We need a new car for the pallet stores we build for breweries and bottlers: a driverless, rail-guided car that runs one way round a loop of floor track, takes pallets off roller conveyors and hands them to the cranes. Trucks can't keep up with the cranes any more. Each car carries two Euro pallets (1,200 x 800 x 144) of up to 1,000 kg each, and either one must load or unload alone. All stations are on the car's left. Their rollers are 700 mm above the floor, the lanes come in pairs 1,200 mm apart, and they end 785 mm from the middle of the track. Pallets arrive short side first.

It should do 2 m/s on the straight, creep backward if it overshoots, and get round curves with a 2 m radius at the inner rail. A pallet should be across in 7 s. The loop runs day and night, so no car may drop out to charge; the hall has 400 V three-phase. Keep it within 1.7 m wide, 3.6 m long and 1.2 t empty, which is what our service hoist lifts. Expect dust and spilt beer: IP54. The loop is fenced, but the car must still stop for somebody in its way and queue behind the next car without touching it. Two people must be able to push a dead car away, and a fitter must be able to change one worn roller without taking anything big off.

We'll sell about 60 a year, each with 6 m of straight track. It's a mid-price product: reliability sells it, but customers do compare quotes. We're a normal builder of handling equipment, with machining, fabrication, finishing, wiring and assembly in house, and the usual outside firms for castings, forgings, profiles, mouldings, springs, gears and electronics.

## Design

**1. The worst moment is a handover, not driving**

I reckon with 1,000 kg for the car, so 3,000 kg loaded. Running, that is 7.4 kN a wheel, and about 8.5 kN on a left one when a pallet stands left of centre.

If a station sits slightly low, a leaving pallet hangs wholly on the deck's last roller, 679 mm from the middle. With rails 800 apart, that is 279 outside the left rail.
- Left wheels: (2,000 x 1,079 / 800 + 500) / 2 = 1,600 kg, or 15.7 kN each. I buy 250 x 80 polyurethane wheels rated at 1,900 kg.
- Right wheels: 2,000 x 279 / 800 = 698 kg is lifted off a rail that holds 450 kg under a 900 kg car. Each wheel wants to rise with 1.2 kN, so every fork gets an 8 mm steel hook under the rail head.

**2. Four separate swivels for a 2 m curve**

With swivels 1,500 apart, a wheel must turn asin(750 / 2,000) = 22 degrees. Fixed axles would scrub. Two bogies would steer well, but each central pivot would take 9.81 kN x 0.679 m = 6.7 kN m at a handover. Swivels over the rails avoid that moment.

Each fork turns on two 32008 taper bearings and is steered by four side rollers on the rail head. No fork trails, so the car can back up. The left forks stop at 35 degrees.

In a curve the right rail lies sqrt(2,800² - 750²) - sqrt(2,000² - 750²) = 844 from the left one, so 44 further off. The right swivels therefore slide on pairs of 30 mm rods, 100 outward and 10 inward. Each rod sees about 172 N m, or 65 MPa.

**3. Both driven wheels on the guiding rail**

They follow the same radius and need no differential. Each has a 2.2 kW brake motor and a 9.5:1 gearbox: 1,450 / 9.5 = 153 rpm, or 2.0 m/s.
- Rated push: 2 x 132 N m / 0.125 m = 2,110 N. Accelerating 3,000 kg at 0.5 m/s² takes 1,500 N, which leaves 2% of the weight for rolling resistance.
- The push acts 400 off centre. The side rollers hold that with 2,110 x 0.4 / 1.5 = 560 N on each left fork; full braking makes it 810 N, which the rollers' maker must confirm.

**4. Stopping in less than it can see**

Two 20 N m brakes give 2 x 20 x 9.5 / 0.125 = 3,040 N, so 2.0 m from full speed, plus 0.4 m to react. The safety scanner's field reaches 3.5 m past the bumper. A distance sensor on a mast keeps the queue apart. Backward the car is held to 0.1 m/s, and a contact edge with 35 mm of give stops it.

**5. Power from the rail**

At half of its 5.8 kW, an eight-hour shift takes 23 kWh. That is roughly 190 kg of battery, and the car would still leave the loop to charge. A four-pole conductor line on the left rail's web and doubled carbon shoes solve both.

**6. Decks that let one roller out**

The lane pitch sets two decks, each 1,000 over its channels. The side guides leave at least 40 mm on each side of a pallet and stand 15 to 17 above the rollers.

Each deck has nine 80 x 3 rollers. With a whole pallet on one roller, through three runners, the tube sees 1.19 kN m / 13.5 cm³ = 88 MPa.

A single long chain under all sprockets would mesh only a tooth or two on each. I use short loops from roller to roller. The pitch of 150.8 is 9.5 chain pitches, and the drive sprocket hangs at the same distance from the two middle rollers, so every loop has 34 links. A 0.55 kW motor at 20:1 gives 70 N m; moving 1,000 kg needs about 40.

Notches in the chain channel's top flange and web let one sprocket end lift out after the lid, its chains and two bolts are off. The drive chains pass a notch in the lower flange only, so the web stays 114 deep there.

**7. Chassis and track**

Fish-belly girders of 6 mm sheet, folded end beams and 100 x 50 x 4 cross tubes make the frame. At a handover the left girder puts about 2,300 kg on the four tubes by the left swivels: 5.6 kN x 0.294 m = 1.7 kN m on 18 cm³, or 92 MPa.

The rail is an aluminium extrusion on ties 1,300 apart: 15.7 kN x 1.3 / 4 = 5.1 kN m on 119 cm³, or 43 MPa. Each length is fast at its middle tie and slides on the others. A 20 mm fishplate carries the wheel over the joint.

**8. Cables that follow the forks**

One cabinet stands behind the rear deck. Motor cables run in ducts on the cross tubes and reach each driven fork in a short loop between a clip on a cross tube and the motor's gland. Fuses sit just after the collector.

**Making 60 a year**
- Frames, forks, decks, guards, cabinet: laser-cut, folded or sawn, then welded. Cast forks would need patterns for only 240 a year. Bearing seats on the forks are faced after welding.
- Rail: 12 m a car, 720 m a year, justifies an extrusion die.
- Pins, shafts, housings, roller heads: turned; bearing seats on pins and shafts are ground, and the sprocket teeth are milled and hardened.
- The chain channel's lower notch ends in the bend, so it is milled after folding.
- Bought: gearmotors, wheels, side rollers, bearings, chains, conductor line, sensors, switchgear.

**Assembly and service**
1. Level the ties, lay and join the rails, anchor the feet, fit the conductor line and earth straps.
2. Build the four wheel units and run them onto the rails.
3. Lower the chassis and bolt it to the swivels.
4. Fit the stand and mast, then the decks, built complete on the bench.
5. Fit the cabinet, cables and bumpers.
6. Test earthing, brakes and stop circuit, then load.

To move a dead car, latch both brake releases.

**Check against the brief**
- Two pallets of 1,000 kg: to be tested. The chain channel's lift notch is the weak spot, at an estimated 207 MPa, and a 125% proof load takes it to about 259. S235 would leave 235 / 207 = 1.1 against yield, too thin under a tonne of bottles, and would give way under the proof load. So both chain channels are S355MC: 355 / 207 = 1.7 against yield, and 355 / 259 = 1.4 under the proof load. Stronger steel hardly helps a cut notch against fatigue, so its life under day-and-night handovers must be worked out before release; if it falls short, the web must be thicker.
- Either pallet alone, left side: met; each deck has its own drive.
- Stations: met; rollers at 700, pallets 2 x 600 = 1,200 apart, gap 785 - 745 = 40 mm.
- 2 m/s: met by calculation.
- Creeping backward: met, at 0.1 m/s.
- 2 m curve: the swivels fit, with 22 of 35 degrees and 44 of 100 mm. The side rollers are squeezed about twice as far there as on the straight, so their drag and wear are to be tested.
- Handover in 7 s: 1.5 m at 0.3 m/s takes about 5.7 s with ramps; to be timed.
- No charging: met; the conductor line feeds it at 400 V.
- Running day and night: not shown; the lives of bearings, treads, chains and shoes have to be worked out.
- Width and length: met; 1,501 of 1,700 and 3,250 of 3,600 mm.
- 1.2 t empty: estimated at 0.9 to 1.0 t; to be weighed.
- IP54: missed at the conductor line, whose 6 mm slots are open to beer. It needs sealing lips, and the buyer must say which class he wants there. The car itself is to be tested.
- Stopping for people: 2.4 m calculated against 3.5 m seen; to be tested. Only the left wheels brake, and loaded they need a friction of about 0.21, and empty 0.6 to 0.7, where they may skid, so test both on wet rails. Even skidding, it stops within 3.5 m if friction is 2 x 2² / (2 x 3.1 x 9.81) = 0.13; below that, the right wheels need brakes too.
- Queueing: to be tested.
- Pushing a dead car: about 600 N loaded at 2% rolling resistance, plus gearbox drag; to be tested. If over 300 N each is too much, it needs harder treads.
- One roller out: met; the 83 mm sprocket passes the 86 mm notch.
- 6 m of straight track: met; two lengths of 3 m.
- Mid price: not costed; parts and hours must be priced before the first quote.

I also accept many different screws, and some laser-cut edges that aren't tumbled, the cable ducts' among them. A burr can cut a fitter or a 400 V cable, so the work plan has these edges deburred by hand after cutting, and checked by hand before cables go in.

design.py (build123d, millimetres) builds the pieces and their assembly, and ends with product, the parts list, where each made piece names the folder of its shop programs. Its other words: bodies: what moves as one, the first standing still; joins: how the copies of a body hold; joints: a tree, each at 0 in the pose drawn; stops: copies that meet at the end of a range; loops: pins that close a linkage; couples: gears, screws, belts and cables; cables: drawn only; order: each copy with the way it comes from, and how far; show: about six seconds of the product at work; stands: false if it is held, hung or bolted down; mounted: what a wall, door or bench holds; in_place: wound, tied or threaded where it sits; carries: the load of its use; yearly: how many are made in a year; spec: the ratings, loads, sizes and flows of such a product; drives: what moves each axis; tools: tool points with their payload. Part 1 of 6:

FILE: design.py
"""Rail-guided pallet car with two roller decks, on one length of its floor track. It drives toward +y and hands over toward -x."""

import functools
import math

from build123d import *


# Track, whose inner rail has a radius of 2000 at least in the curves.
# One straight length is built, with the feed of the conductor line
GAUGE = 800
RAIL_TOP = 200  # above the floor
RAIL_L, TRACK_MID = 3000, 1350  # two lengths of rail, and their joint along y
TRACK_L = 2 * RAIL_L
RAIL_H, RAIL_WEB = 120, 12
RAIL_HEAD_W, RAIL_HEAD_H, RAIL_EDGE = 60, 35, 2
RAIL_FOOT_W, RAIL_FOOT_H = 110, 12
RAIL_VOID_W, RAIL_VOID_H = 36, 13  # hollow in the head
RAIL_BOLT_X = 42
RAIL_GAP, RAIL_SLOT = 3, (16, 12.2)  # each rail is fast on its middle tie and slides on the others; 20 K move each end by 0.7
SLIDE_D, SLIDE_L, SLIDE_FLANGE_D, SLIDE_FLANGE_T = 12, RAIL_FOOT_H + 0.2, 20, 2  # the bolt clamps this bush, and not the rail
RAIL_BASE = RAIL_TOP - RAIL_H
TIE_PITCH = 1300
TIE_L, TIE_W, TIE_H = 940, 60, 60  # a wheel's 8.5 kN bend it with 59 MPa at the foot, where it has no hole
RAIL_TIES = (-TIE_PITCH, 0, TIE_PITCH)
TIE_YS = [s * RAIL_L / 2 + y for s in (-1, 1) for y in RAIL_TIES]
# A fishplate under the foot carries each wheel over the joint. Its eight bolts are drawn to 15 kN with the heads in line, and one rail creeps
# under their washers in slots. With them out, a rail lifts straight up
JOINT_L, JOINT_T, JOINT_R, JOINT_BOLT_YS, JOINT_SLOT = 300, 20, 8, (40, 120), (13, 9)
JOINT_BOLTS = [(x, s * y) for x in (-RAIL_BOLT_X, RAIL_BOLT_X) for s in (-1, 1) for y in JOINT_BOLT_YS]
RAIL_FAST_YS = [0, *[RAIL_L / 2 - y for y in JOINT_BOLT_YS]]
RAIL_SLOTS = {RAIL_SLOT: (-TIE_PITCH, TIE_PITCH), JOINT_SLOT: [y - RAIL_L / 2 for y in JOINT_BOLT_YS]}
STRAP_Y, RAIL_EARTH_Y = 80, 130  # earth screws in the foot: from a joint, and from the middle tie
STRAP_D, STRAP_LUG_T, STRAP_LUG_L, STRAP_LUG_D = 7, 2, 24, 7.5  # 16 mm2
NUT_BAR = (110, 30, 8)  # inside the tie, under each rail
FOOT_X, FOOT_W, FOOT_L, FOOT_T, ANCHOR_Y = 300, 90, 190, 10, 78
TIE_SLEEVE_W, TIE_SLEEVE_H = 30, 36  # one on each side of the tie, for a levelling stud
FOOT_STUDS = [(0, s * (TIE_W + TIE_SLEEVE_W) / 2) for s in (-1, 1)]
TUBE_WALL, TUBE_R = 4, 8  # all hollow sections
SLEEVES = {12: (20, 13)}  # they bridge the hollow under a bolt: outside and bore
LINE_Z, LINE_H, LINE_D = 130, 60, 20  # conductor line on the left rail's web
LINE_SLOT, LINE_SLOT_YS = (14, 5.5), (-TIE_PITCH, TIE_PITCH)  # slots along the web set its height and leave its length free
LINE_HOLE = 9  # the middle screw of each rail has room too, as the line spans the joint
LINE_CAP_L, LINE_CAP_GRIP, LINE_JAW = 20, 25, 2  # the shoes run through the caps
LINE_L = TRACK_L - 2 * LINE_CAP_L
LINE_FEED_Y, LINE_FEED_L, LINE_FEED_BACK, LINE_FEED_BOX = -1150, 80, 4, (70, 60)  # its terminal box hangs beside the rail's foot
POLE_PITCH, POLE_SLOT, POLE_BACK, POLE_BAR, LINE_NUT = 14, 6, 10, 4, 7  # L1, L2, L3 and earth; the hanger nuts are shut at the back
POLES = [(k - 1.5) * POLE_PITCH for k in range(4)]
TAPE_Z, TAPE_H = 111, 22  # code tape on the same web, outside
TRUNK_W, TRUNK_H, TRUNK_T, TRUNK_SCREW_X = 90, 40, 1.5, 55  # cable trunk between the rails
TRUNK_EARTH, SUPPLY_GLAND_D = (-TRUNK_SCREW_X, RAIL_EARTH_Y - RAIL_L / 2), 32

# Chassis
CHASSIS_TOP, CHASSIS_W, CHASSIS_L = 545, 1400, 2370
CHASSIS_T, CHASSIS_R = 6, 8
GIRDER_FLANGE, GIRDER_H = 150, 255
BELLY_FLAT, BELLY_END, GIRDER_RELIEF = 330, 800, 18
GIRDER_EYE, GIRDER_EYE_Y, GIRDER_EYE_DOWN = 80, 300, 125
BEAM_H, BEAM_FLANGE = 150, 100
BEAM_L = CHASSIS_W - 2 * CHASSIS_T
BEAM_HOLE, BEAM_TOP_HOLES, BEAM_FACE_HOLES = 13, (580, 675), ((630, 32), (460, 48))  # spare holes: x on top; x and depth on the face
TYPE_PLATE, TYPE_PLATE_X, TYPE_PLATE_DOWN = (74, 42, 1), 474, 37  # rating plate on the rear beam
TYPE_RIVETS, TYPE_RIVET_HOLE = [(x, y) for x in (-31, 31) for y in (-15, 15)], 3.1
CROSS_W, CROSS_H, CROSS_TOP = 100, 50, 529
MIDDLE_TOP = 425  # the middle cross tube lies below the windows of the deck drives
WHEELBASE = 1500
PAD_W, PAD_L, PAD_T, PAD_Z = 240, 270, 20, 508
CROSS_YS = [0, *(s * WHEELBASE / 2 + k * (PAD_L + CROSS_W) / 2 for s in (-1, 1) for k in (-1, 1))]
BAND_T, BAND_R, BAND_H, BAND_Z, BAND_Y, BAND_LEG = 3, 200, 100, 470, 1560, 460
BAND_BOLT_Y, BAND_BOLT_PITCH = 1140, 50
EDGE_LEG, EDGE_SCREW_XS, EDGE_SCREW_Y, EDGE_LEAD_X = 250, (-470, 0, 470), 235, -200  # the contact edge's carrier
EDGE_SLOT_L = 10  # the middle screw locates the carrier; the others have slots along the band
EDGE_H, EDGE_D, EDGE_CARRIER, EDGE_WALL, EDGE_WRAP = 35, 65, 12, 4, 65  # the rubber goes so many degrees round each corner
BUFFER_D, BUFFER_H, BUFFER_Z = 80, 80, 450
# Loaded, the car needs 0.4 m to react and 2.0 m to brake from 2 m/s. The scanner looks slightly down: from 2.7 m to its field's end at 4 m, which is
# 3.5 m past the bumper, its plane is less than 200 above the floor and meets a lying body. It meets the target of a car ahead at a gap of 3 m.
# The car backs up at 0.1 m/s at most, and then stops in 25 mm. All along the bumper, the contact edge gives 35 mm before it pushes with 400 N.
SCANNER_W, SCANNER_H, SCANNER_Y, SCANNER_FOOT_T, SCANNER_TILT = 110, 135, 57, 4, 2  # under the front beam
TARGET_W, TARGET_T, TARGET_LOW, TARGET_FLANGE = 200, 3, 140, 80  # under the rear beam
SCANNER_SCREWS = [(x, y) for x in (-68, 68) for y in (-22, 22)]
BOND_X, BOND_Z = 120, 440  # earth screw inside the rear beam
CLIP_XS, BUNDLE_CLIP_X, LOOP_CLIP_X, READER_CLIP_X = (100, -250, -520), 322, 95, -628  # cable clips on, beside and under the cross tubes
FUSE_X, FUSE_BOX, FUSE_SCREWS, FUSE_EAR_T = -20, (130, 80, 75), ((-73, -26), (73, 26)), 3  # under the rearmost cross tube
DUCT_X, DUCT_Y, DUCT_L, DUCT_W, DUCT_H, DUCT_T = 250, 690, 560, 150, 30, 1.5
TRAY_L, TRAY_W, TRAY_H, TRAY_WIRE, TRAY_Y, TRAY_CLIP_X = 690, 80, 60, 4, 42, 195

# Swivels
SWING = 35
FORK_T, FORK_TOP_Z, FORK_TOP_W, FORK_TOP_L = 15, 458, 150, 250
PIN_Z = FORK_TOP_Z + FORK_T
PIN_D, PIN_PILOT_H, PIN_FLANGE_D, PIN_FLANGE_T, PIN_PCD = 40, 10, 116, 12, 84
PIN_LAND_D, PIN_LAND_TOP, PIN_THREAD, PIN_PITCH, PIN_TOP = 50, 24, 81, 1.5, 94
PIN_RELIEF_D, PIN_RELIEF_W = 37.7, 3
PIN_SEAT_D = 39.98  # g6: both cones slide on by hand, and the nut clamps them
TAPER_D, TAPER_T, TAPER_GAP, TAPER_PRESS = 68, 19, 20, 0.03  # two bearings 32008, back to back; the cups are pressed in
SWIVEL_SPACER = (46, 40.5)  # between the cones; it is ground to suit, for 0.02 of preload with the nut at 150 N m
SWIVEL_NUT_H, GRUB_Z, GRUB_TURN = 9, 5, 30  # the nut's grub screw is locked through a plugged hole in the housing
SWIVEL_D, SWIVEL_H, SWIVEL_WAIST, SWIVEL_FLANGE_D, SWIVEL_FLANGE_T, SWIVEL_PCD = 90, 82, 60, 165, 20, 135
SWIVEL_Z = PAD_Z - SWIVEL_FLANGE_T
SWIVEL_SEAT = PIN_Z + PIN_LAND_TOP + TAPER_T - SWIVEL_Z
SWIVEL_PORT_Z = SWIVEL_SEAT + TAPER_GAP + TAPER_T + GRUB_Z
CAP_T, CAP_PCD = 3, 79
LUG_D, LUG_HOLE, LUG_L, LUG_R, LUG_SLOT = 20, 20.1, 68, 105, 24

# Side float of the right swivels. The left rail guides the car; in a curve the right rail lies up to about 45 further off
FLOAT_IN, FLOAT_OUT = 10, 100
CARRIAGE_L, CARRIAGE_W, CARRIAGE_BAR = 220, 170, 45
FLOAT_YS, FLOAT_Z = [s * (CARRIAGE_W + CARRIAGE_BAR) / 2 for s in (-1, 1)], CROSS_TOP - CROSS_H / 2
FLOAT_D, FLOAT_BUSH_D, FLOAT_BUSH_L, FLOAT_BUSH_PRESS, FLOAT_ROD_END = 30, 34, 30, 0.06, 6
FLOAT_HOLE = 30.25  # the bearers are drilled in pairs, and welded in on the bars of a jig; in this play the rods line up with the bushes
BEARER_XS = (-CARRIAGE_L / 2 - FLOAT_IN - PAD_T, CARRIAGE_L / 2 + FLOAT_OUT)
FLOAT_SPAN = BEARER_XS[1] + PAD_T - BEARER_XS[0]
CLIP_30 = (28.6, 1.6, 1.5)  # DIN 471: groove, its width, ring

# Wheels and forks
WHEEL_D, WHEEL_W = 250, 80
TREAD_T, TREAD_EDGE = 20, 3
AXLE_Z = RAIL_TOP + WHEEL_D / 2
HUB_D, HUB_RIM, HUB_WEB, HUB_BOSS_D, HUB_L, HUB_DRAFT, HUB_FILLET = WHEEL_D - 2 * TREAD_T, 14, 16, 76, 90, 3, 6
FORK_GAP = 100
CHEEK_X = FORK_GAP / 2 + FORK_T  # outer face
SPOT_D, SPOT_DEPTH = 137, 1.5  # the housings' seats, faced after welding
HOUSING_X = CHEEK_X - SPOT_DEPTH
CHEEK_TOP, CHEEK_END, CHEEK_LOW, CHEEK_TOE, CHEEK_BORE = 80, 230, -84, -50, 95
CHEEK_TAPS, CHEEK_TAP_Z = (85, 115), -69  # for hook and brackets
NOSE_Y, NOSE_L = 195, 90
CARRIER_T, CARRIER_W, CARRIER_L, CARRIER_TIP, CARRIER_WAIST = 20, 210, 76, 44, 45
CARRIER_BOLTS = [(x, y) for x in (-28, 28) for y in (-20, 20)]
NOSE_Z = AXLE_Z + CHEEK_LOW - FORK_T
GUIDE_D, GUIDE_H, GUIDE_BORE, ECCENTRIC, BUSH_AF, BUSH_HEAD = 80, 40, 20, 1.5, 27, 6
GUIDE_X = (RAIL_HEAD_W + GUIDE_D) / 2 - 0.3  # the eccentrics press the treads onto the rail
BRUSH_SCREW_X = 12
BEARING_BORE, BEARING_D, BEARING_W = 40, 80, 18  # 6208
HOUSING_D, HOUSING_T, HOUSING_SPIGOT, HOUSING_LIP_D, HOUSING_PCD = 135, 13, 18, 70, 115
END_FLOAT = 0.3  # on each side of a wheel bearing, whose outer ring slides in its housing between the lip and a circlip
CLIP_80 = (83.5, 2.65, 2.5)  # DIN 472: groove, its width, ring
SEAT_D, SEAT_HALF, SHAFT_HALF = 50, 53, 78
SEAT_PRESS, SEAT_LEAD, COLLAR_D = 0.05, 3, 56  # s6 in H7: the hub is pressed on up to the collar, and holds 400 N m without its key
HOUSING_GROOVE = SEAT_HALF - END_FLOAT - CLIP_80[2] - HOUSING_X
CLIP_40 = (37.5, 1.85, 1.75)  # DIN 471: groove, its width, ring
WHEEL_KEY = (14, 9, 56, 5.5, 3.8)  # DIN 6885: width, height, length, depth in shaft and in hub
DRIVE_KEY = (10, 8, 50, 5, 3.3)
STUB_D, STUB_FROM, STUB_TO, DRIVE_KEY_AT, STUB_TAP = 35, 90, 240, 165, 28
END_WASHER_D, END_WASHER_T = 48, 6
ARM_X, ARM_T, ARM_L, ARM_HUB_R, ARM_EYE_R, ARM_BORE, ARM_BUSH_D, ARM_BUSH_L = 92, 10, 150, 65, 26, 62, 25, 24
ARM_SPACER_D, ARM_SPACER_L, ARM_BUSH_PRESS, ARM_CLIP = 24, 20, 0.06, 103
GEAR_PCD = 100  # tapped face of both gearmotors
HOOK_T, HOOK_R, HOOK_W, HOOK_Z, HOOK_TIP = 8, 15, 60, 152, 18
BRACKET_T, BRACKET_R, BRACKET_TOP = 4, 4, 268
READER_W, READER_Z, READER_X, READER_SCREW, BRACKET_CLIP = 70, 156, -140, 22, (12, -103)
SHOE_Y, COLLECTOR_SCREW_Y, COLLECTOR_H = 80, 22, 52
COLLECTOR_LOW = LINE_Z - COLLECTOR_H / 2

# Decks
ROLLER_TOP, ROLLER_D, ROLLER_WALL = 700, 80, 3
ROLLER_Z = ROLLER_TOP - ROLLER_D / 2
CHAIN_PITCH, CHAIN_ROLLER, TEETH = 15.875, 10.16, 15  # ISO 606 10B-1
ROLLER_PITCH = 9.5 * CHAIN_PITCH
ROLLER_XS = [(k - 4.5) * ROLLER_PITCH for k in range(10)]
PITCH_R = CHAIN_PITCH / 2 / math.sin(math.pi / TEETH)
DECK_IN, DECK_OUT, DECK_Z = 85, 1085, 585  # outer faces of the two channels, from the car's middle
DECK_MID = (DECK_IN + DECK_OUT) / 2
CHANNEL_L, CHANNEL_H, CHANNEL_FLANGE, CHANNEL_T, CHANNEL_R = 1458, 130, 40, 6, 6
NOTCH_W, NOTCH_R, NOTCH_BACK = 230, 40, 7.5  # for the drive chains, in the lower flange only: the web keeps its full depth at mid-span
GUARD_NOTCH_W, GUARD_NOTCH_H, GUARD_NOTCH_R = 200, 16, 6  # the same way through the guard's skirt
LIFT_NOTCH_H, LIFT_NOTCH_R = 16, 4  # over each sprocket, so that one roller lifts out
BLOCK, BLOCK_L, BLOCK_X, BLOCK_BOLT_X = 40, 300, 540, 620
DECK_TIE_D, DECK_TIE_X, DECK_TIE_TAP = 25, 565, 24
DECK_TIE_L = DECK_OUT - DECK_IN - 2 * BLOCK
GUARD_W, GUARD_T, GUARD_HOLE, GUARD_BACK, GUARD_LIP = 70, 2, 86, 114, 28
SKIRT_H, LID_LOW, LID_GAP, LID_HALF = 55, 47, 3, (CHANNEL_L - ROLLER_PITCH) / 2
GUARD_SCREW_XS, GUARD_SCREW_Y = [k * ROLLER_PITCH for k in (-4, -2, 1, 3, 4)], 24
ANGLE_T, ANGLE_R, ANGLE_X, ANGLE_SIDE, ANGLE_END, ANGLE_SCREW_X, ANGLE_BOLT_Y, ANGLE_PITCH = 6, 10, 745, 42, 51, 715, 25, 80
STOP_PLATE_H, STOP_LIP, STOP_LEAN = 155, 35, 45
STOP_BAR, STOP_BAR_Z = (15, 850, 40), 712  # it stiffens the end stop, under the lip
CUSHION_D, CUSHION_H, CUSHION_Y = 50, 30, 350  # at the pallet's outer runners; an overrun of 45 J presses them in by 11 of the 22 that they stand before the lip
TIP_D, TOOTH_W, TOOTH_EDGE, ROWS, SPROCKET_HUB_D = 83, 9, 1, (7, 31), 56  # rows from the head's outer face
HEAD_Y, HEAD_NECK, HEAD_COLLAR, HEAD_L, HEAD_BORE = 100, 43, 62, 80, 40
TUBE_L, PLAIN_COLLAR, PLAIN_L = 884, 22, 42  # the weld lies past the bearing seat
PLAIN_Y = HEAD_Y + HEAD_COLLAR + TUBE_L + PLAIN_COLLAR
AXLE_D, AXLE_TAP, ROLLER_BEARING_D, ROLLER_BEARING_W = 20, 24, 47, 14  # 6204
AXLE_Y = DECK_IN + CHANNEL_T
AXLE_L = DECK_OUT - CHANNEL_T - AXLE_Y
CLIP_20 = (19, 1.3, 1.2)  # DIN 471: groove, its width, ring
TUBE_SEAT, TUBE_SEAT_L, ROLLER_PLAY = 75, 22, 1  # the tube's ends are faced and bored; play along the axle
DECK_DRIVE_Z = ROLLER_Z - ROLLER_PITCH * math.sin(math.radians(60))  # all chain loops are of one length
DRIVE_SPROCKET_L, DECK_SHAFT_D, DECK_KEY = 40, 25, (8, 7, 32, 4, 3.3)
HANGER_W, HANGER_LOW, HANGER_TOP, HANGER_FLOOR = 360, 450, 697, 88
HANGER_WINDOW, HANGER_EYE, HANGER_SLOT, JACK_X, JACK_Y = 96, 34, 12, 140, 112
MOTOR_PLATE_Y, MOTOR_PLATE_T, MOTOR_PLATE_W, MOTOR_PLATE_TOP, MOTOR_PILOT = 149, 8, 180, 583, 60
SHIELD_T, SHIELD_TOP, COVER_W, COVER_H, COVER_SCREW = 3, 579, 140, 110, (60, 38)  # they shut in the drive chains

SLOT_RAIL_L, SLOT_RAIL_X, SLOT_RAIL_Z, SLOT_RAIL_W, SLOT_RAIL_H, SLOT_RAIL_WALL, SLOT_W = 460, 460, 630, 26, 18, 3, 10.5
SLOT_NUT_H = 8
SLOT_RAIL_SCREWS = (-210, 0, 210)
ROD_D, ROD_R, ROD_Z, ROD_RISE, ROD_REACH, ROD_TOP = 12, 20, 610, 118, 135, 940
RODS = [(560, 1), (460, -1), (-300, 1), (-590, -1)]  # clamp along x, and the way that the rod reaches
CLAMP_D, CLAMP_L, CLAMP_EYE, CLAMP_RING_D = 24, 28, 12, 30
CLAMP_GAP, CLAMP_HOLE, CLAMP_STUD, CLAMP_RELIEF = 1, 13.5, 11, (6, 2.5)  # gap and hole leave half a turn of the stud either way
PHOTOCELL_Z, GAP_CELL_Z, GAP_CELL_X = 843, 765, -13
LENS_Z = 833  # all cells look at the pallet's top boards, which have no openings
CELL_TURNS = (45, 0, 0)  # the last cell looks toward the coming pallet, and stops it 100 short of the cushions; the second slows it
CELL_CLIP_X, CELL_CLIP_Z = 622, 680

# Stand, mast and lamp
POST_X, POST_W, POST_D, POST_LOW, POST_BOLT_ZS = 392, 80, 40, 410, (505, 435)
STAND_TOP, BAR_H, TOP_BAR_END = 1405, 60, -447
POST_EYE, POST_EYE_Z, POST_EXIT_Z = 40, 1300, 600  # cable holes
POST_VENT_D, POST_VENT_X, POST_VENT_Z = 8, -26, 790
STOP_ZS, STOP_X, STOP_W, STOP_SEAT_W, STOP_HOLES, STOP_LEAD = (1100, 830), 18, 68, 76, ((-20, -27), (20, 27)), 110  # emergency stops on the left post and the mast, facing the car's sides
STRIP_W, STRIP_T, STRIP_Y = 50, 3, -10  # ribbed strip on the top bar
TAB_L, TAB_W, TAB_T, TAB_BOLT_X, TAB_BOLT_Y = 148, 70, 6, 468, 42
LAMP_X, LAMP_PLATE, LAMP_PCD, LAMP_D = 368, (112, 76, 4), 54, 58
MAST_TOP, EYE_PLATE_END, EYE_PLATE_H = 990, 660, 90
EYE_X, EYE_SCREWS = 620, [(x, z) for x in (-26, 26) for z in (-34, 34)]
EYE_BEND, EYE_TOE = 55, 8  # toed in, the beam meets the cabinet door of the car ahead from 2.2 to 7.4 m; nearer, the scanner sees that car
ANTENNA_Z, ANTENNA_H, ANTENNA_X, ANTENNA_REACH, ANTENNA_END, ANTENNA_T = 970, 50, 314, 75, 415, 3  # it faces outward, with its back to the cabinet
ANTENNA_POST_XS, ANTENNA_SCREW_OUT, ANTENNA_SCREW_Z = (375, 403), 55, 14
RESISTOR_X, RESISTOR_SCREW_X, RESISTOR_H, RESISTOR_D, RESISTOR_LIFT = 60, 100, 44, 30, 10  # on the lower bar, behind the cabinet
GRILLE_W, GRILLE_L, GRILLE_D, GRILLE_ABOVE, GRILLE_BELOW, GRILLE_SCREW_X = 340, 400, 58, 85, 45, 186
GRILLE_SLOT, GRILLE_PITCH, GRILLE_SLOTS, GRILLE_ROW, GRILLE_EYE = (4, 36), 12, 27, 55, 10  # too narrow for a finger

# Cabinet; its own frame has x to the right, y up and z out of the back wall
CABINET_X, CABINET_Z, CABINET_W, CABINET_H, CABINET_D = -55, 1150, 720, 500, 185
SHEET_T, SHEET_R, DOOR_D, SEAM, RETURN = 1.5, 1, 16, 1.5, 14
BODY_D = CABINET_D - DOOR_D - SEAM
MOUNT_D, MOUNT_H, MOUNT_STUD = 40, 30, 23
WALL_MOUNTS = [(x, -210) for x in (-200, 200)]
CABINET_LUG_OUT = 18
LUG_MOUNTS = [(s * (CABINET_W / 2 + CABINET_LUG_OUT), STAND_TOP - BAR_H / 2 - CABINET_Z) for s in (-1, 1)]
RIVET_NUT_HOLE, RIVET_NUT_HEAD, CLINCH_HOLE = 11, 1.5, 4.2
CABINET_BACK = -CHASSIS_L / 2 - POST_D - RIVET_NUT_HEAD - MOUNT_H
LOWER_BAR_Z = CABINET_Z + WALL_MOUNTS[0][1]
HINGE_XS, HINGE_L, HINGE_LEAF, HINGE_T, HINGE_RISE, HINGE_SCREW = (-330, 0, 330), 32, 13, 2.5, 4, (10, 9)
HINGE_AT = BODY_D + SEAM / 2
DOOR_OPEN = 120
STAY_BLOCK, STAY_BLOCK_L, STAY_EARTH, STAY_EYE, STAY_SLEEVE_L = 20, 30, 20, 10, 270  # door stay, inside on the right
STAY_FOOT, STAY_HEAD = (-166, 148), (144, CABINET_D - SHEET_T - STAY_BLOCK / 2)  # y and z of its pins on the wall and on the door
DOOR_WIRES, WIRE_EYE, WIRE_LOOP, ROOF_CLIP_Z, EARTH_CLIP_X = ((-248, 218), (-120, 190)), 5, 110, 115, 200  # earth and display wire: x under the roof and y on the door
STAY_X = CABINET_W / 2 - SHEET_T - STAY_BLOCK_L - STAY_EYE / 2
LOCKS, LOCK_HOLE = [(-218, -220), (218, -220)], 20.2
DISPLAY_AT, DISPLAY, DISPLAY_CUT = (137, 141), (152, 54), (140, 42)
MOTOR_SOCKET_XS, SOCKET_Z, SOCKET_CUT, SOCKET_SCREW, FEED_Y = (-278, -168, -58, 52), 55, (22, 38), 26, 165
SIGNAL_YS, SIGNAL_Z, SIGNAL_HOLE = (164, 134, 100, 68, 36), 90, 16.2
ISOLATOR_AT, ISOLATOR_HOLE, GLANDS_AT, GLAND_HOLE = (250, 65), 22.3, [(125, 40), (165, 40), (332, 40), (200, 40)], 16.2  # under the cabinet
SAFETY_AT, RESET_AT = [(-335, 35), (295, 35)], (205, 120)  # two more signal sockets under the cabinet, and the reset button in its left side
VENT_CUT, VENT_W, VENT_SEAL, FAN_AT, OUTLET_AT = 92, 116, 1.4, (156, 112), (80, 95)  # the air comes in through the floor on the right, and leaves on the left above the inverters
PLATE_W, PLATE_H, PLATE_T, PLATE_GAP, SEAL_WASHER_T = 652, 446, 4, 12, 1
PLATE_STUDS, PLATE_STUD_L, PLATE_NOTCH = [(x, y) for x in (-280, 280) for y in (-210, 210)], 16, 26
PLATE_TOP = SHEET_T + PLATE_GAP + PLATE_T
DIN_Y, DIN_L, DIN_H, DIN_SCREW_XS = 125, 644, 7.5, (-305, 0, 305)  # EN 60715 rail, 35 x 7.5
WALL_UNIT_Y = -75
WALL_UNITS = {"Travel inverter": ((-262, -162), 90, 190, 140), "Deck inverter": ((-68, 14), 70, 160, 125), "Mains filter": ((92,), 56, 160, 65)}  # places along x, width, height, depth
RAIL_UNITS = {"Terminal row": ((-290,), 56, 62, 45), "Main breaker": ((-233,), 54, 86, 70), "Branch breaker": ((-178, -123), 54, 86, 70), "Contactor": ((-71, -24), 45, 78, 92),
              "Power supply": ((36,), 60, 125, 118), "Safety relay": ((96,), 45, 100, 114), "Brake module": ((139,), 36, 90, 62), "Controller": ((215,), 110, 100, 75), "Radio modem": ((293,), 40, 100, 105)}
BOARD_AT, BOARD_W, BOARD_H, BOARD_T, BOARD_LIFT = (228, -70), 160, 100, 1.6, 10
BOARD_HOLES = [(x, y) for x in (-75, 0, 75) for y in (-45, 45)]
BOARD_PLUGS = {"supply": (-55, 42), "bus": (-20, 42), "brakes": (22, 42), "lamp": (55, 42), "sensors": (-36, -42)}

# Cables
POWER_D, SIGNAL_D, CELL_D = 13, 6, 5
GAP_Z, DUCT_Z, LANE_Z, LOOP_Z = CHASSIS_TOP + 14, CROSS_TOP + 12, CROSS_TOP + 5, 225
MOTOR_LANES, CABLE_CLAMP_H, CLIP_T = (266, 220, 280, 234), 22, 1.2
BUNDLE_Y, BUNDLE_Z, BUNDLE_TIES = -1159, 643, (-245, -120, 15, 125)
COUPLER_X, COUPLER_Z, COUPLER_APART, COUPLER_L, COUPLER_LEAN = 500, 655, 16, 42, 40

PALLET_XS, PALLET_Y, PALLET_H = (-30, -110), 600, 144
CRATE_W, CRATE_L, CRATE_H, LAYERS = 300, 400, 288, 5
BOTTLE_H, BOTTLE_GRID, CRATE_FLOOR = 262, (70, 75, 4, 5), 6

# Drives
TRAVEL_RATIO, DECK_RATIO = 9.5, 20
GEARMOTORS = {  # half the case, its width, motor axis from the face, motor radius, ends of case, stator and cowl, motor shaft
    "travel": (90, 130, 65, 97, 110, 370, 520, 28), "deck": (65, 150, 88, 76, 75, 275, 365, 19)}
# Each travel brake has a lever that points to the car's left side. With both latched, a dead car can be pushed
RELEASE_Z, RELEASE_L, RELEASE_D, RELEASE_PIN, RELEASE_SWING = GEARMOTORS["travel"][5] + 24, 190, 10, 8, 10

PITCHES = {3: 0.5, 4: 0.7, 5: 0.8, 6: 1, 8: 1.25, 10: 1.5, 12: 1.75, 16: 2}
CLEAR = {3: 3.4, 4: 4.5, 5: 5.5, 6: 6.6, 8: 9, 10: 11, 12: 13.5, 16: 17.5}
SINK_12 = 26.9  # for ISO 10642 M12
WASHER_T, SERRATED_T = 2, {4: 0.5, 6: 0.7}
SLOT_WASHER = (15, 5.3)  # DIN 7349, under the screws of the conductor line and the contact edges
PRESS, SLIP, LEAD = 0.01, 0.04, 0.5  # interference on bearing seats, clearance off a spigot, lead-in chamfer
X, Y, Z = Vector(1, 0, 0), Vector(0, 1, 0), Vector(0, 0, 1)
UP = (Align.CENTER, Align.CENTER, Align.MIN)
BOTH = (-1, 1)


def facing(point, way, across=None):
    """A place whose z points along way."""
    return Plane(point, x_dir=across or (Y if abs(Vector(way).X) > 0.9 else X), z_dir=way).location


def circle_of(pcd, count, start=45):
    return [(pcd / 2 * math.cos(math.radians(start + 360 * k / count)), pcd / 2 * math.sin(math.radians(start + 360 * k / count))) for k in range(count)]


def block(xs, ys, zs, mode=Mode.ADD):
    with Locations((sum(xs) / 2, sum(ys) / 2, sum(zs) / 2)):
        Box(abs(xs[1] - xs[0]), abs(ys[1] - ys[0]), abs(zs[1] - zs[0]), mode=mode)


def barrels(d, starts, way, length, mode=Mode.ADD):
    with Locations(*[facing(p, way) for p in starts]):
        Cylinder(d / 2, length, align=UP, mode=mode)


def holes(d, mouths, way, depth):
    barrels(d, mouths, way, depth, Mode.SUBTRACT)


def blind_holes(d, mouths, way, depth):
    holes(d, mouths, way, depth)
    with Locations(*[facing(Vector(p) + way * depth, way) for p in mouths]):
        Cone(d / 2, 0, 0.3 * d, align=UP, mode=Mode.SUBTRACT)


def blind_taps(d, mouths, way, depth):
    """Tapped holes, drilled three pitches deeper than the thread."""
    holes(d, mouths, way, depth)
    blind_holes(d - PITCHES[d], mouths, way, depth + 3 * PITCHES[d])


def sleeve_holes(d, mouths, way, across):
    """A bolt hole across a hollow section; a sleeve goes through the near wall and stands on the far one."""
    holes(CLEAR[d], mouths, way, across)
    holes(SLEEVES[d][0] + LEAD, mouths, way, TUBE_WALL)


def rounds(d, centres, mode=Mode.SUBTRACT):
    with Locations(*centres):
        Circle(d / 2, mode=mode)


def half_section(profile):
    """The sketch of (radius, z) points that is revolved about z."""
    with BuildSketch(Plane.XZ) as section:
        Polygon(*profile, align=None)
    return section.sketch


def fold(points, t, r):
    """The section of a folded sheet: the points run along one face, the metal lies on their left, r is the inside radius."""
    face = [Vector(p) for p in points]
    ways = [(b - a).normalized() for a, b in zip(face, face[1:])]
    lefts = [Z.cross(way) for way in ways]
    back = [p + (a + b) * (t / (1 + a.dot(b))) for p, a, b in zip(face, lefts[:1] + lefts, lefts + lefts[-1:])]
    with BuildSketch() as section:
        Polygon(*face, *back[::-1], align=None)
        for k in range(1, len(face) - 1):
            outside = ways[k - 1].cross(ways[k]).Z > 0
            for corner, radius in ((face[k], r + t * outside), (back[k], r + t * (not outside))):
                fillet(section.vertices().sort_by_distance(corner)[0], radius)
    return section.sketch


def hollow_section(w, h):
    with BuildSketch() as section:
        RectangleRounded(w, h, TUBE_R)
        RectangleRounded(w - 2 * TUBE_WALL, h - 2 * TUBE_WALL, TUBE_R - TUBE_WALL, mode=Mode.SUBTRACT)
    return section.sketch


def ring(outside, bore, z0, z1):
    return half_section([(bore / 2, z0), (outside / 2, z0), (outside / 2, z1), (bore / 2, z1)])


def make_ring(outside, bore, z0, z1):
    with BuildPart() as part:
        revolve(ring(outside, bore, z0, z1), Axis.Z)
    return part.part


# ---------------------------------------------------------------- track

def rail_outline():
    neck = RAIL_H - RAIL_HEAD_H
    half = [(RAIL_FOOT_W / 2, 0), (RAIL_FOOT_W / 2, RAIL_FOOT_H), (RAIL_WEB / 2, RAIL_FOOT_H), (RAIL_WEB / 2, neck), (RAIL_HEAD_W / 2, neck),
            (RAIL_HEAD_W / 2, RAIL_H - RAIL_EDGE), (RAIL_HEAD_W / 2 - RAIL_EDGE, RAIL_H)]
    void = [(sx * RAIL_VOID_W / 2, neck + (RAIL_HEAD_H + sz * RAIL_VOID_H) / 2) for sx, sz in ((1, -1), (1, 1), (-1, 1), (-1, -1))]
    return half + [(-x, z) for x, z in half[::-1]], void


def make_rail():
    (outline, void), end = rail_outline(), (RAIL_L - RAIL_GAP) / 2
    with BuildPart() as rail:
        with BuildSketch(Plane.XZ):
            Polygon(*outline, align=None)
            Polygon(*void, align=None, mode=Mode.SUBTRACT)
        extrude(amount=end, both=True)
        holes(CLEAR[8], [(s * RAIL_BOLT_X, y, 0) for s in BOTH for y in RAIL_FAST_YS], Z, RAIL_FOOT_H)
        with BuildSketch():
            for slot, ys in RAIL_SLOTS.items():
                with Locations(*[(s * RAIL_BOLT_X, y) for s in BOTH for y in ys]):
                    SlotOverall(*slot, rotation=90)
        extrude(amount=RAIL_FOOT_H, mode=Mode.SUBTRACT)
        holes(6, [(s * RAIL_BOLT_X, y, 0) for s in BOTH for y in (STRAP_Y - RAIL_L / 2, RAIL_EARTH_Y, RAIL_L / 2 - STRAP_Y)], Z, RAIL_FOOT_H)
        with BuildSketch(Plane.YZ):
            rounds(LINE_HOLE, [(0, LINE_Z - RAIL_BASE)], Mode.ADD)
            with Locations(*[(y, LINE_Z - RAIL_BASE) for y in LINE_SLOT_YS]):
                SlotOverall(*LINE_SLOT)
        extrude(amount=RAIL_WEB / 2, both=True, mode=Mode.SUBTRACT)
    return rail.part


def make_joint_plate():
    with BuildPart() as plate:
        with BuildSketch():
            RectangleRounded(RAIL_FOOT_W, JOINT_L, JOINT_R)
            rounds(8, JOINT_BOLTS)
        extrude(amount=JOINT_T)
    return plate.part


def make_tie():
    with BuildPart() as tie:
        extrude(Plane.YZ * hollow_section(TIE_W, TIE_H), amount=TIE_L / 2, both=True)
        holes(CLEAR[8], [(s * GAUGE / 2 + k * RAIL_BOLT_X, 0, TIE_H / 2) for s in BOTH for k in BOTH], -Z, TUBE_WALL)
        holes(4, [(TRUNK_SCREW_X, 0, TIE_H / 2)], -Z, TUBE_WALL)
    return tie.part


def make_tie_sleeve():
    with BuildPart() as sleeve:
        Box(TIE_SLEEVE_W, TIE_SLEEVE_W, TIE_SLEEVE_H, align=UP)
        holes(CLEAR[12], [(0, 0, 0)], Z, TIE_SLEEVE_H)
    return sleeve.part


def make_nut_bar():
    with BuildPart() as bar:
        with BuildSketch():
            RectangleRounded(*NUT_BAR[:2], 4)
            rounds(8, [(s * RAIL_BOLT_X, 0) for s in BOTH])
        extrude(amount=NUT_BAR[2])
    return bar.part


def make_foot_plate():
    with BuildPart() as plate:
        with BuildSketch():
            RectangleRounded(FOOT_W, FOOT_L, FOOT_T)
            rounds(12, FOOT_STUDS)
            rounds(CLEAR[12], [(0, s * ANCHOR_Y) for s in BOTH])  # for floor anchors
        extrude(amount=FOOT_T)
    return plate.part


# ---------------------------------------------------------------- chassis

def make_side_girder():
    """Fish-belly web with a wide top flange; the origin is on the outer top edge."""
    end, inner = CHASSIS_L / 2, CHASSIS_L / 2 - BEAM_FLANGE
    with BuildPart() as girder:
        extrude(Plane.XZ * fold([(0, -GIRDER_H), (0, 0), (-GIRDER_FLANGE, 0)], CHASSIS_T, CHASSIS_R), amount=end, both=True)
        with BuildSketch(Plane.YZ):
            for s in BOTH:
                Polygon(*[(s * BELLY_FLAT, -GIRDER_H), (s * end, -GIRDER_H), (s * end, -BEAM_H), (s * BELLY_END, -BEAM_H)][::s], align=None)
            rounds(GIRDER_EYE, [(s * GIRDER_EYE_Y, -GIRDER_EYE_DOWN) for s in BOTH], Mode.ADD)
        extrude(amount=CHASSIS_T, dir=-X, mode=Mode.SUBTRACT)
        for s in BOTH:
            block((-GIRDER_FLANGE, 0), (s * inner, s * end), (-GIRDER_RELIEF, 0), Mode.SUBTRACT)  # the web runs on past the end beam
        holes(CLEAR[12], [(BLOCK_BOLT_X - CHASSIS_W / 2, s * y, 0) for s in BOTH for y in (DECK_IN + BLOCK / 2, DECK_OUT - BLOCK / 2)], -Z, CHASSIS_T)
        holes(CLEAR[8], [(0, s * BAND_BOLT_Y, BAND_Z - CHASSIS_TOP + k * BAND_BOLT_PITCH / 2) for s in BOTH for k in BOTH], -X, CHASSIS_T)
    return girder.part


def make_end_beam():
    """A channel that opens toward +y; the origin is on the outer top edge."""
    with BuildPart() as beam:
        extrude(Plane.YZ * fold([(BEAM_FLANGE, 0), (0, 0), (0, -BEAM_H), (BEAM_FLANGE, -BEAM_H)], CHASSIS_T, CHASSIS_R), amount=BEAM_L / 2, both=True)
        holes(BEAM_HOLE, [(s * x, BEAM_FLANGE / 2, 0) for s in BOTH for x in BEAM_TOP_HOLES], -Z, CHASSIS_T)
        holes(CLEAR[10], [(s * TAB_BOLT_X, TAB_BOLT_Y, 0) for s in BOTH], -Z, CHASSIS_T)
        holes(6, [(s * TRAY_CLIP_X, TRAY_Y, 0) for s in BOTH], -Z, CHASSIS_T)
        holes(BEAM_HOLE, [(s * x, 0, -down) for s in BOTH for x, down in BEAM_FACE_HOLES], Y, CHASSIS_T)
        holes(CLEAR[12], [(s * POST_X, 0, z - CHASSIS_TOP) for s in BOTH for z in POST_BOLT_ZS], Y, CHASSIS_T)
        holes(CLEAR[12], [(0, 0, BUFFER_Z - CHASSIS_TOP)], Y, CHASSIS_T)
        holes(6, [(x, SCANNER_Y + y, -BEAM_H) for x, y in SCANNER_SCREWS], Z, CHASSIS_T)
        holes(6, [(BOND_X, 0, BOND_Z - CHASSIS_TOP)], Y, CHASSIS_T)
        holes(TYPE_RIVET_HOLE, [(TYPE_PLATE_X + x, 0, y - TYPE_PLATE_DOWN) for x, y in TYPE_RIVETS], Y, CHASSIS_T)
    return beam.part


def make_scanner_target():
    """The scanner of the car behind sees it; the origin is on the beam's underside, amid the four screws."""
    half, low = TARGET_FLANGE / 2, TARGET_LOW - CHASSIS_TOP + BEAM_H
    with BuildPart() as target:
        extrude(Plane.YZ * fold([(half, 0), (-half, 0), (-half, low)], TARGET_T, TARGET_T), amount=TARGET_W / 2, both=True)
        fillet(target.edges().filter_by(Axis.Y).group_by(Axis.Z)[0], 10)
        holes(CLEAR[6], SCANNER_SCREWS, -Z, TARGET_T)
    return target.part


def make_cross_tube():
    with BuildPart() as tube:
        extrude(Plane.YZ * hollow_section(CROSS_W, CROSS_H), amount=BEAM_L / 2, both=True)
        holes(4, [(x, 0, CROSS_H / 2) for x in (DUCT_X, BUNDLE_CLIP_X, *CLIP_XS)], -Z, TUBE_WALL)
        holes(4, [(READER_CLIP_X, 0, -CROSS_H / 2), *[(FUSE_X + x, -y, -CROSS_H / 2) for x, y in FUSE_SCREWS]], Z, TUBE_WALL)
        holes(4, [(LOOP_CLIP_X, -CROSS_W / 2, 0)], Y, CROSS_W)
    return tube.part


def make_swivel_pad():
    """The fork's lug runs in the arc slot, whose ends stop the swing."""
    half = SWING - math.degrees((LUG_SLOT - LUG_D) / 2 / LUG_R)
    with BuildPart() as pad:
        with BuildSketch():
            Rectangle(PAD_W, PAD_L)
            rounds(SWIVEL_D + LEAD, [(0, 0)])
            rounds(CLEAR[16], circle_of(SWIVEL_PCD, 4))
            with BuildLine(mode=Mode.PRIVATE):
                path = CenterArc((0, 0), LUG_R, 90 - half, 2 * half)
            SlotArc(path, LUG_SLOT, mode=Mode.SUBTRACT)
        extrude(amount=PAD_T)
    return pad.part


def make_float_bearer():
    with BuildPart() as bearer:
        with BuildSketch():
            Rectangle(PAD_L, CROSS_H)
            rounds(FLOAT_HOLE, [(y, 0) for y in FLOAT_YS])
        extrude(amount=PAD_T)
    return bearer.part


FLOAT_GROOVES = (-CLIP_30[1], FLOAT_SPAN)


def make_float_rod():
    with BuildPart() as rod:
        barrels(FLOAT_D - SLIP, [(0, 0, -FLOAT_ROD_END)], Z, FLOAT_SPAN + 2 * FLOAT_ROD_END)
        chamfer(rod.edges().filter_by(GeomType.CIRCLE), 2 * LEAD)
        for z in FLOAT_GROOVES:
            revolve(ring(FLOAT_D, CLIP_30[0], z, z + CLIP_30[1]), Axis.Z, mode=Mode.SUBTRACT)
    return rod.part


def make_carriage_plate():
    with BuildPart() as plate:
        with BuildSketch():
            Rectangle(SWIVEL_FLANGE_D + FORK_T, CARRIAGE_W)
            rounds(SWIVEL_D + LEAD, [(0, 0)])
            rounds(CLEAR[16], circle_of(SWIVEL_PCD, 4))
        extrude(amount=FORK_T)
    return plate.part


def make_carriage_bar():
    """It has a bush in each end, and its ends stop the float."""
    with BuildPart() as bar:
        Box(CARRIAGE_BAR, CARRIAGE_BAR, CARRIAGE_L)
        with Locations(*[facing((0, 0, s * CARRIAGE_L / 2), Z * s) for s in BOTH]):
            CounterSinkHole(FLOAT_BUSH_D / 2, FLOAT_BUSH_D / 2 + LEAD, CARRIAGE_L, 90)
    return bar.part


BAND_X = CHASSIS_W / 2 + BAND_T
EDGE_SCREWS = [(Vector(x, 0), Y) for x in EDGE_SCREW_XS] + [(Vector(s * BAND_X, EDGE_SCREW_Y), X * -s) for s in BOTH]  # on the band's outer face, and the way in


def make_bumper_band():
    """It carries the contact edge. Its corners are stiff, so the stop counts on the edge's stroke alone."""
    with BuildPart() as band:
        extrude(fold([(-BAND_X, BAND_LEG), (-BAND_X, 0), (BAND_X, 0), (BAND_X, BAND_LEG)], BAND_T, BAND_R), amount=BAND_H / 2, both=True)
        holes(CLEAR[8], [(-BAND_X, BAND_Y - BAND_BOLT_Y, k * BAND_BOLT_PITCH / 2) for k in BOTH], X, 2 * BAND_X)
        for mouth, way in EDGE_SCREWS:
            with BuildSketch(Plane(facing(mouth, way))):
                if mouth.X:
                    SlotOverall(EDGE_SLOT_L, CLEAR[5])
                else:
                    Circle(CLEAR[5] / 2)
            extrude(amount=BAND_T, mode=Mode.SUBTRACT)
        holes(CLEAR[10], [(EDGE_LEAD_X, 0, 0)], Y, BAND_T)  # the contact edge's lead
    return band.part


def make_cable_duct():
    with BuildPart() as duct:
        extrude(Plane.XZ * fold([(-DUCT_W / 2, DUCT_H), (-DUCT_W / 2, 0), (DUCT_W / 2, 0), (DUCT_W / 2, DUCT_H)], DUCT_T, DUCT_T), amount=DUCT_L / 2, both=True)
        holes(CLEAR[4], [(0, y - DUCT_Y, 0) for y in CROSS_YS[-2:]], Z, DUCT_T)
    return duct.part

# ---------------------------------------------------------------- swivels, forks and wheels

def swivel_housing_profile():
    bore, body, flange, top = (TAPER_D - TAPER_PRESS) / 2, (SWIVEL_D - SLIP) / 2, SWIVEL_FLANGE_D / 2, SWIVEL_SEAT + TAPER_GAP
    return [(bore + LEAD, 0), (flange - LEAD, 0), (flange, LEAD), (flange, SWIVEL_FLANGE_T - LEAD), (flange - LEAD, SWIVEL_FLANGE_T), (body, SWIVEL_FLANGE_T),
            (body, SWIVEL_H - 1), (body - 1, SWIVEL_H), (bore + LEAD, SWIVEL_H), (bore, SWIVEL_H - LEAD), (bore, top), (SWIVEL_WAIST / 2, top),
            (SWIVEL_WAIST / 2, SWIVEL_SEAT), (bore, SWIVEL_SEAT), (bore, LEAD)]


GRUB_WAY = X.rotate(Axis.Z, GRUB_TURN)


def make_swivel_housing():
    with BuildPart() as housing:
        revolve(half_section(swivel_housing_profile()), Axis.Z)
        holes(8, [Z * SWIVEL_PORT_Z], GRUB_WAY, SWIVEL_D / 2)
        holes(16, circle_of(SWIVEL_PCD, 4), Z, SWIVEL_FLANGE_T)
        blind_taps(5, [(x, y, SWIVEL_H) for x, y in circle_of(CAP_PCD, 3, 90)], -Z, 11)
    return housing.part


def swivel_pin_profile():
    pilot, flange, land, seat, relief = (PIN_D - SLIP) / 2, PIN_FLANGE_D / 2, PIN_LAND_D / 2, PIN_SEAT_D / 2, PIN_RELIEF_D / 2
    return [(0, -PIN_PILOT_H), (pilot - 1, -PIN_PILOT_H), (pilot, 1 - PIN_PILOT_H), (pilot, 0), (flange - LEAD, 0), (flange, LEAD), (flange, PIN_FLANGE_T - LEAD),
            (flange - LEAD, PIN_FLANGE_T), (land, PIN_FLANGE_T), (land, PIN_LAND_TOP - 2), (land - LEAD, PIN_LAND_TOP), (seat, PIN_LAND_TOP), (seat, PIN_THREAD - PIN_RELIEF_W - LEAD),
            (seat - LEAD, PIN_THREAD - PIN_RELIEF_W), (relief, PIN_THREAD - PIN_RELIEF_W), (relief, PIN_THREAD), (PIN_D / 2, PIN_THREAD), (PIN_D / 2, PIN_TOP - 1), (PIN_D / 2 - 1, PIN_TOP), (0, PIN_TOP)]


def make_swivel_pin():
    with BuildPart() as pin:
        revolve(half_section(swivel_pin_profile()), Axis.Z)
        with Locations(*[(x, y, PIN_FLANGE_T) for x, y in circle_of(PIN_PCD, 4)]):
            CounterSinkHole(CLEAR[12] / 2, SINK_12 / 2, PIN_FLANGE_T, 90)
    return pin.part


def swivel_spacer_profile():
    outside, bore = SWIVEL_SPACER[0] / 2, SWIVEL_SPACER[1] / 2
    end = [(outside, 0), (bore + LEAD, 0), (bore, LEAD)]
    return end + [(r, TAPER_GAP - z) for r, z in end[::-1]]


def make_swivel_spacer():
    with BuildPart() as spacer:
        revolve(half_section(swivel_spacer_profile()), Axis.Z)
    return spacer.part


def make_swivel_cap():
    with BuildPart() as cap:
        with BuildSketch():
            Circle(SWIVEL_D / 2 - LEAD)
            rounds(CLEAR[5], circle_of(CAP_PCD, 3, 90))
        extrude(amount=CAP_T)
    return cap.part


def make_fork_top():
    with BuildPart() as top:
        with BuildSketch():
            RectangleRounded(FORK_TOP_W, FORK_TOP_L, 10)
            rounds(PIN_D, [(0, 0)])
            rounds(LUG_HOLE, [(0, LUG_R)])
            rounds(12, circle_of(PIN_PCD, 4))
        extrude(amount=FORK_T)
    return top.part


def make_stop_lug():
    with BuildPart() as lug:
        Cylinder(LUG_D / 2, LUG_L, align=UP)
    return lug.part


def make_fork_cheek():
    """The origin is on the wheel's axis."""
    half = [(CHEEK_END, CHEEK_LOW), (CHEEK_END, CHEEK_TOE), (CHEEK_TOP, FORK_TOP_Z - AXLE_Z)]
    with BuildPart() as cheek:
        with BuildSketch():
            Polygon(*half, *[(-x, y) for x, y in half[::-1]], align=None)
            rounds(CHEEK_BORE, [(0, 0)])
            rounds(10, circle_of(HOUSING_PCD, 4))
            rounds(12, [(s * ARM_L, 0) for s in BOTH])
            rounds(8, [(s * x, CHEEK_TAP_Z) for s in BOTH for x in CHEEK_TAPS])
        extrude(amount=FORK_T)
        holes(SPOT_D, [(0, 0, FORK_T)], -Z, SPOT_DEPTH)
    return cheek.part


def make_nose_plate():
    with BuildPart() as nose:
        with BuildSketch():
            RectangleRounded(FORK_TOP_W, NOSE_L, 5)
            rounds(CLEAR[10], CARRIER_BOLTS)
        extrude(amount=FORK_T)
        blind_taps(6, [(s * BRUSH_SCREW_X, NOSE_L / 2, FORK_T / 2) for s in BOTH], -Y, 12)
    return nose.part


def make_guide_carrier():
    quarter = [(CARRIER_W / 2, CARRIER_TIP / 2), (CARRIER_WAIST, CARRIER_L / 2)]
    half = quarter + [(-x, y) for x, y in quarter[::-1]]
    with BuildPart() as carrier:
        with BuildSketch() as outline:
            Polygon(*half, *[(-x, -y) for x, y in half], align=None)
            fillet(outline.vertices(), 8)
            rounds(10, CARRIER_BOLTS)
            rounds(12, [(s * GUIDE_X, 0) for s in BOTH])
        extrude(amount=CARRIER_T)
    return carrier.part


def make_eccentric_bush():
    """Turned by its hexagon, it sets a guide roller against the rail; the bolt then clamps it."""
    spigot, long = (GUIDE_BORE - SLIP / 2) / 2, GUIDE_H - LEAD
    with BuildPart() as bush:
        with BuildSketch():
            RegularPolygon(BUSH_AF / 2, 6, major_radius=False)
        extrude(amount=BUSH_HEAD)
        revolve(half_section([(0, -long), (spigot - LEAD, -long), (spigot, LEAD - long), (spigot, 0), (0, 0)]), Axis.Z)
        holes(12.5, [(0, ECCENTRIC, BUSH_HEAD)], -Z, BUSH_HEAD + long)
    return bush.part


def bearing_housing_profile():
    spigot, flange, bore, floor = (CHEEK_BORE - SLIP) / 2, HOUSING_D / 2, (BEARING_D + SLIP / 2) / 2, SEAT_HALF + BEARING_W + END_FLOAT - HOUSING_X
    return [(bore + LEAD, -HOUSING_SPIGOT), (spigot - 1, -HOUSING_SPIGOT), (spigot, 1 - HOUSING_SPIGOT), (spigot, 0), (flange - LEAD, 0), (flange, LEAD), (flange, HOUSING_T - 1),
            (flange - 1, HOUSING_T), (HOUSING_LIP_D / 2, HOUSING_T), (HOUSING_LIP_D / 2, floor), (bore, floor), (bore, LEAD - HOUSING_SPIGOT)]


def make_bearing_housing():
    with BuildPart() as housing:
        revolve(half_section(bearing_housing_profile()), Axis.Z)
        holes(CLIP_80[0], [(0, 0, HOUSING_GROOVE)], Z, CLIP_80[1])
        holes(CLEAR[10], circle_of(HOUSING_PCD, 4), Z, HOUSING_T)
    return housing.part


def hub_recess():
    """The sketch of the cast recess above the web."""
    lean = math.tan(math.radians(HUB_DRAFT)) * (HUB_L - HUB_WEB) / 2
    inner, outer = HUB_BOSS_D / 2, HUB_D / 2 - HUB_RIM
    with BuildSketch() as recess:
        Polygon((inner + lean, HUB_WEB / 2), (outer - lean, HUB_WEB / 2), (outer + lean, HUB_L - HUB_WEB / 2), (inner - lean, HUB_L - HUB_WEB / 2), align=None)
        fillet(recess.vertices().group_by(Axis.Y)[0], HUB_FILLET)
    return Plane.XZ * recess.sketch


def make_wheel_hub():
    bore, step = SEAT_D / 2, HUB_D / 4
    half = [(HUB_D / 2, WHEEL_W / 2), (step, WHEEL_W / 2), (step, HUB_L / 2), (bore + 1, HUB_L / 2), (bore, HUB_L / 2 - 1)]
    with BuildPart() as hub:
        revolve(half_section(half + [(r, -z) for r, z in half[::-1]]), Axis.Z)
        revolve(hub_recess(), Axis.Z, mode=Mode.SUBTRACT)
        revolve(hub_recess().rotate(Axis.X, 180), Axis.Z, mode=Mode.SUBTRACT)
        block((0, bore + WHEEL_KEY[4]), (-WHEEL_KEY[0] / 2, WHEEL_KEY[0] / 2), (-HUB_L, HUB_L), Mode.SUBTRACT)
    return hub.part


def make_wheel_tread():
    half = [(WHEEL_D / 2, WHEEL_W / 2 - TREAD_EDGE), (WHEEL_D / 2 - TREAD_EDGE, WHEEL_W / 2), (HUB_D / 2, WHEEL_W / 2)]
    with BuildPart() as tread:
        revolve(half_section(half + [(r, -z) for r, z in half[::-1]]), Axis.Z)
    return tread.part


def shaft_profile(driven):
    """Wheel seat with its lead-in and collar, two bearing seats with circlip grooves and, if driven, the stub for the gearmotor."""
    seat, journal, groove, clip, stub = (SEAT_D + SEAT_PRESS) / 2, (BEARING_BORE + PRESS) / 2, CLIP_40[0] / 2, SEAT_HALF + BEARING_W, (STUB_D - SLIP / 2) / 2
    middle = [(seat - LEAD, -SEAT_HALF), (seat, SEAT_LEAD - SEAT_HALF), (seat, HUB_L / 2), (COLLAR_D / 2, HUB_L / 2), (COLLAR_D / 2, SEAT_HALF - SEAT_LEAD), (SEAT_D / 2, SEAT_HALF)]
    side = [(journal, SEAT_HALF), (journal, clip), (groove, clip), (groove, clip + CLIP_40[1]), (journal, clip + CLIP_40[1])]
    short = [(journal, SHAFT_HALF - 1), (journal - 1, SHAFT_HALF), (0, SHAFT_HALF)]
    long = [(journal, STUB_FROM - LEAD), (journal - LEAD, STUB_FROM), (stub, STUB_FROM), (stub, STUB_TO - 1), (stub - 1, STUB_TO), (0, STUB_TO)]
    return [(r, -z) for r, z in (side + short)[::-1]] + middle + side + (long if driven else short)


def keyway(key, d, at):
    """The sketch of a keyway's floor, on the +x side of a shaft along z."""
    with BuildSketch(Plane((d / 2 - key[3], 0, at), x_dir=Z, z_dir=X)) as floor:
        SlotOverall(key[2], key[0])
    return floor.sketch


def make_idle_shaft():
    with BuildPart() as shaft:
        revolve(half_section(shaft_profile(False)), Axis.Z)
        extrude(keyway(WHEEL_KEY, SEAT_D, 0), amount=WHEEL_KEY[1], mode=Mode.SUBTRACT)
    return shaft.part


def make_drive_shaft():
    with BuildPart() as shaft:
        revolve(half_section(shaft_profile(True)), Axis.Z)
        extrude(keyway(WHEEL_KEY, SEAT_D, 0), amount=WHEEL_KEY[1], mode=Mode.SUBTRACT)
        extrude(keyway(DRIVE_KEY, STUB_D, DRIVE_KEY_AT), amount=DRIVE_KEY[1], mode=Mode.SUBTRACT)
        blind_taps(12, [(0, 0, STUB_TO)], -Z, STUB_TAP)
    return shaft.part


def make_end_washer():
    return make_ring(END_WASHER_D, CLEAR[12], 0, END_WASHER_T)


def make_torque_arm():
    lean = math.asin((ARM_HUB_R - ARM_EYE_R) / ARM_L)
    hub, eye = [(x - r * math.sin(lean), r * math.cos(lean)) for x, r in ((0, ARM_HUB_R), (-ARM_L, ARM_EYE_R))]
    with BuildPart() as arm:
        with BuildSketch():
            Circle(ARM_HUB_R)
            rounds(2 * ARM_EYE_R, [(-ARM_L, 0)], Mode.ADD)
            Polygon(hub, eye, (eye[0], -eye[1]), (hub[0], -hub[1]), align=None)
            rounds(ARM_BORE, [(0, 0)])
            rounds(ARM_BUSH_D, [(-ARM_L, 0)])
            rounds(4, [(-ARM_CLIP, 0)])
            rounds(CLEAR[8], circle_of(GEAR_PCD, 4))
        extrude(amount=ARM_T)
    return arm.part


def cheek_bolts(t):
    """The two holes by which a hook or bracket is bolted to the left cheek."""
    holes(CLEAR[8], [(0, y - sum(CHEEK_TAPS) / 2, CHEEK_TAP_Z) for y in CHEEK_TAPS], -X, t)
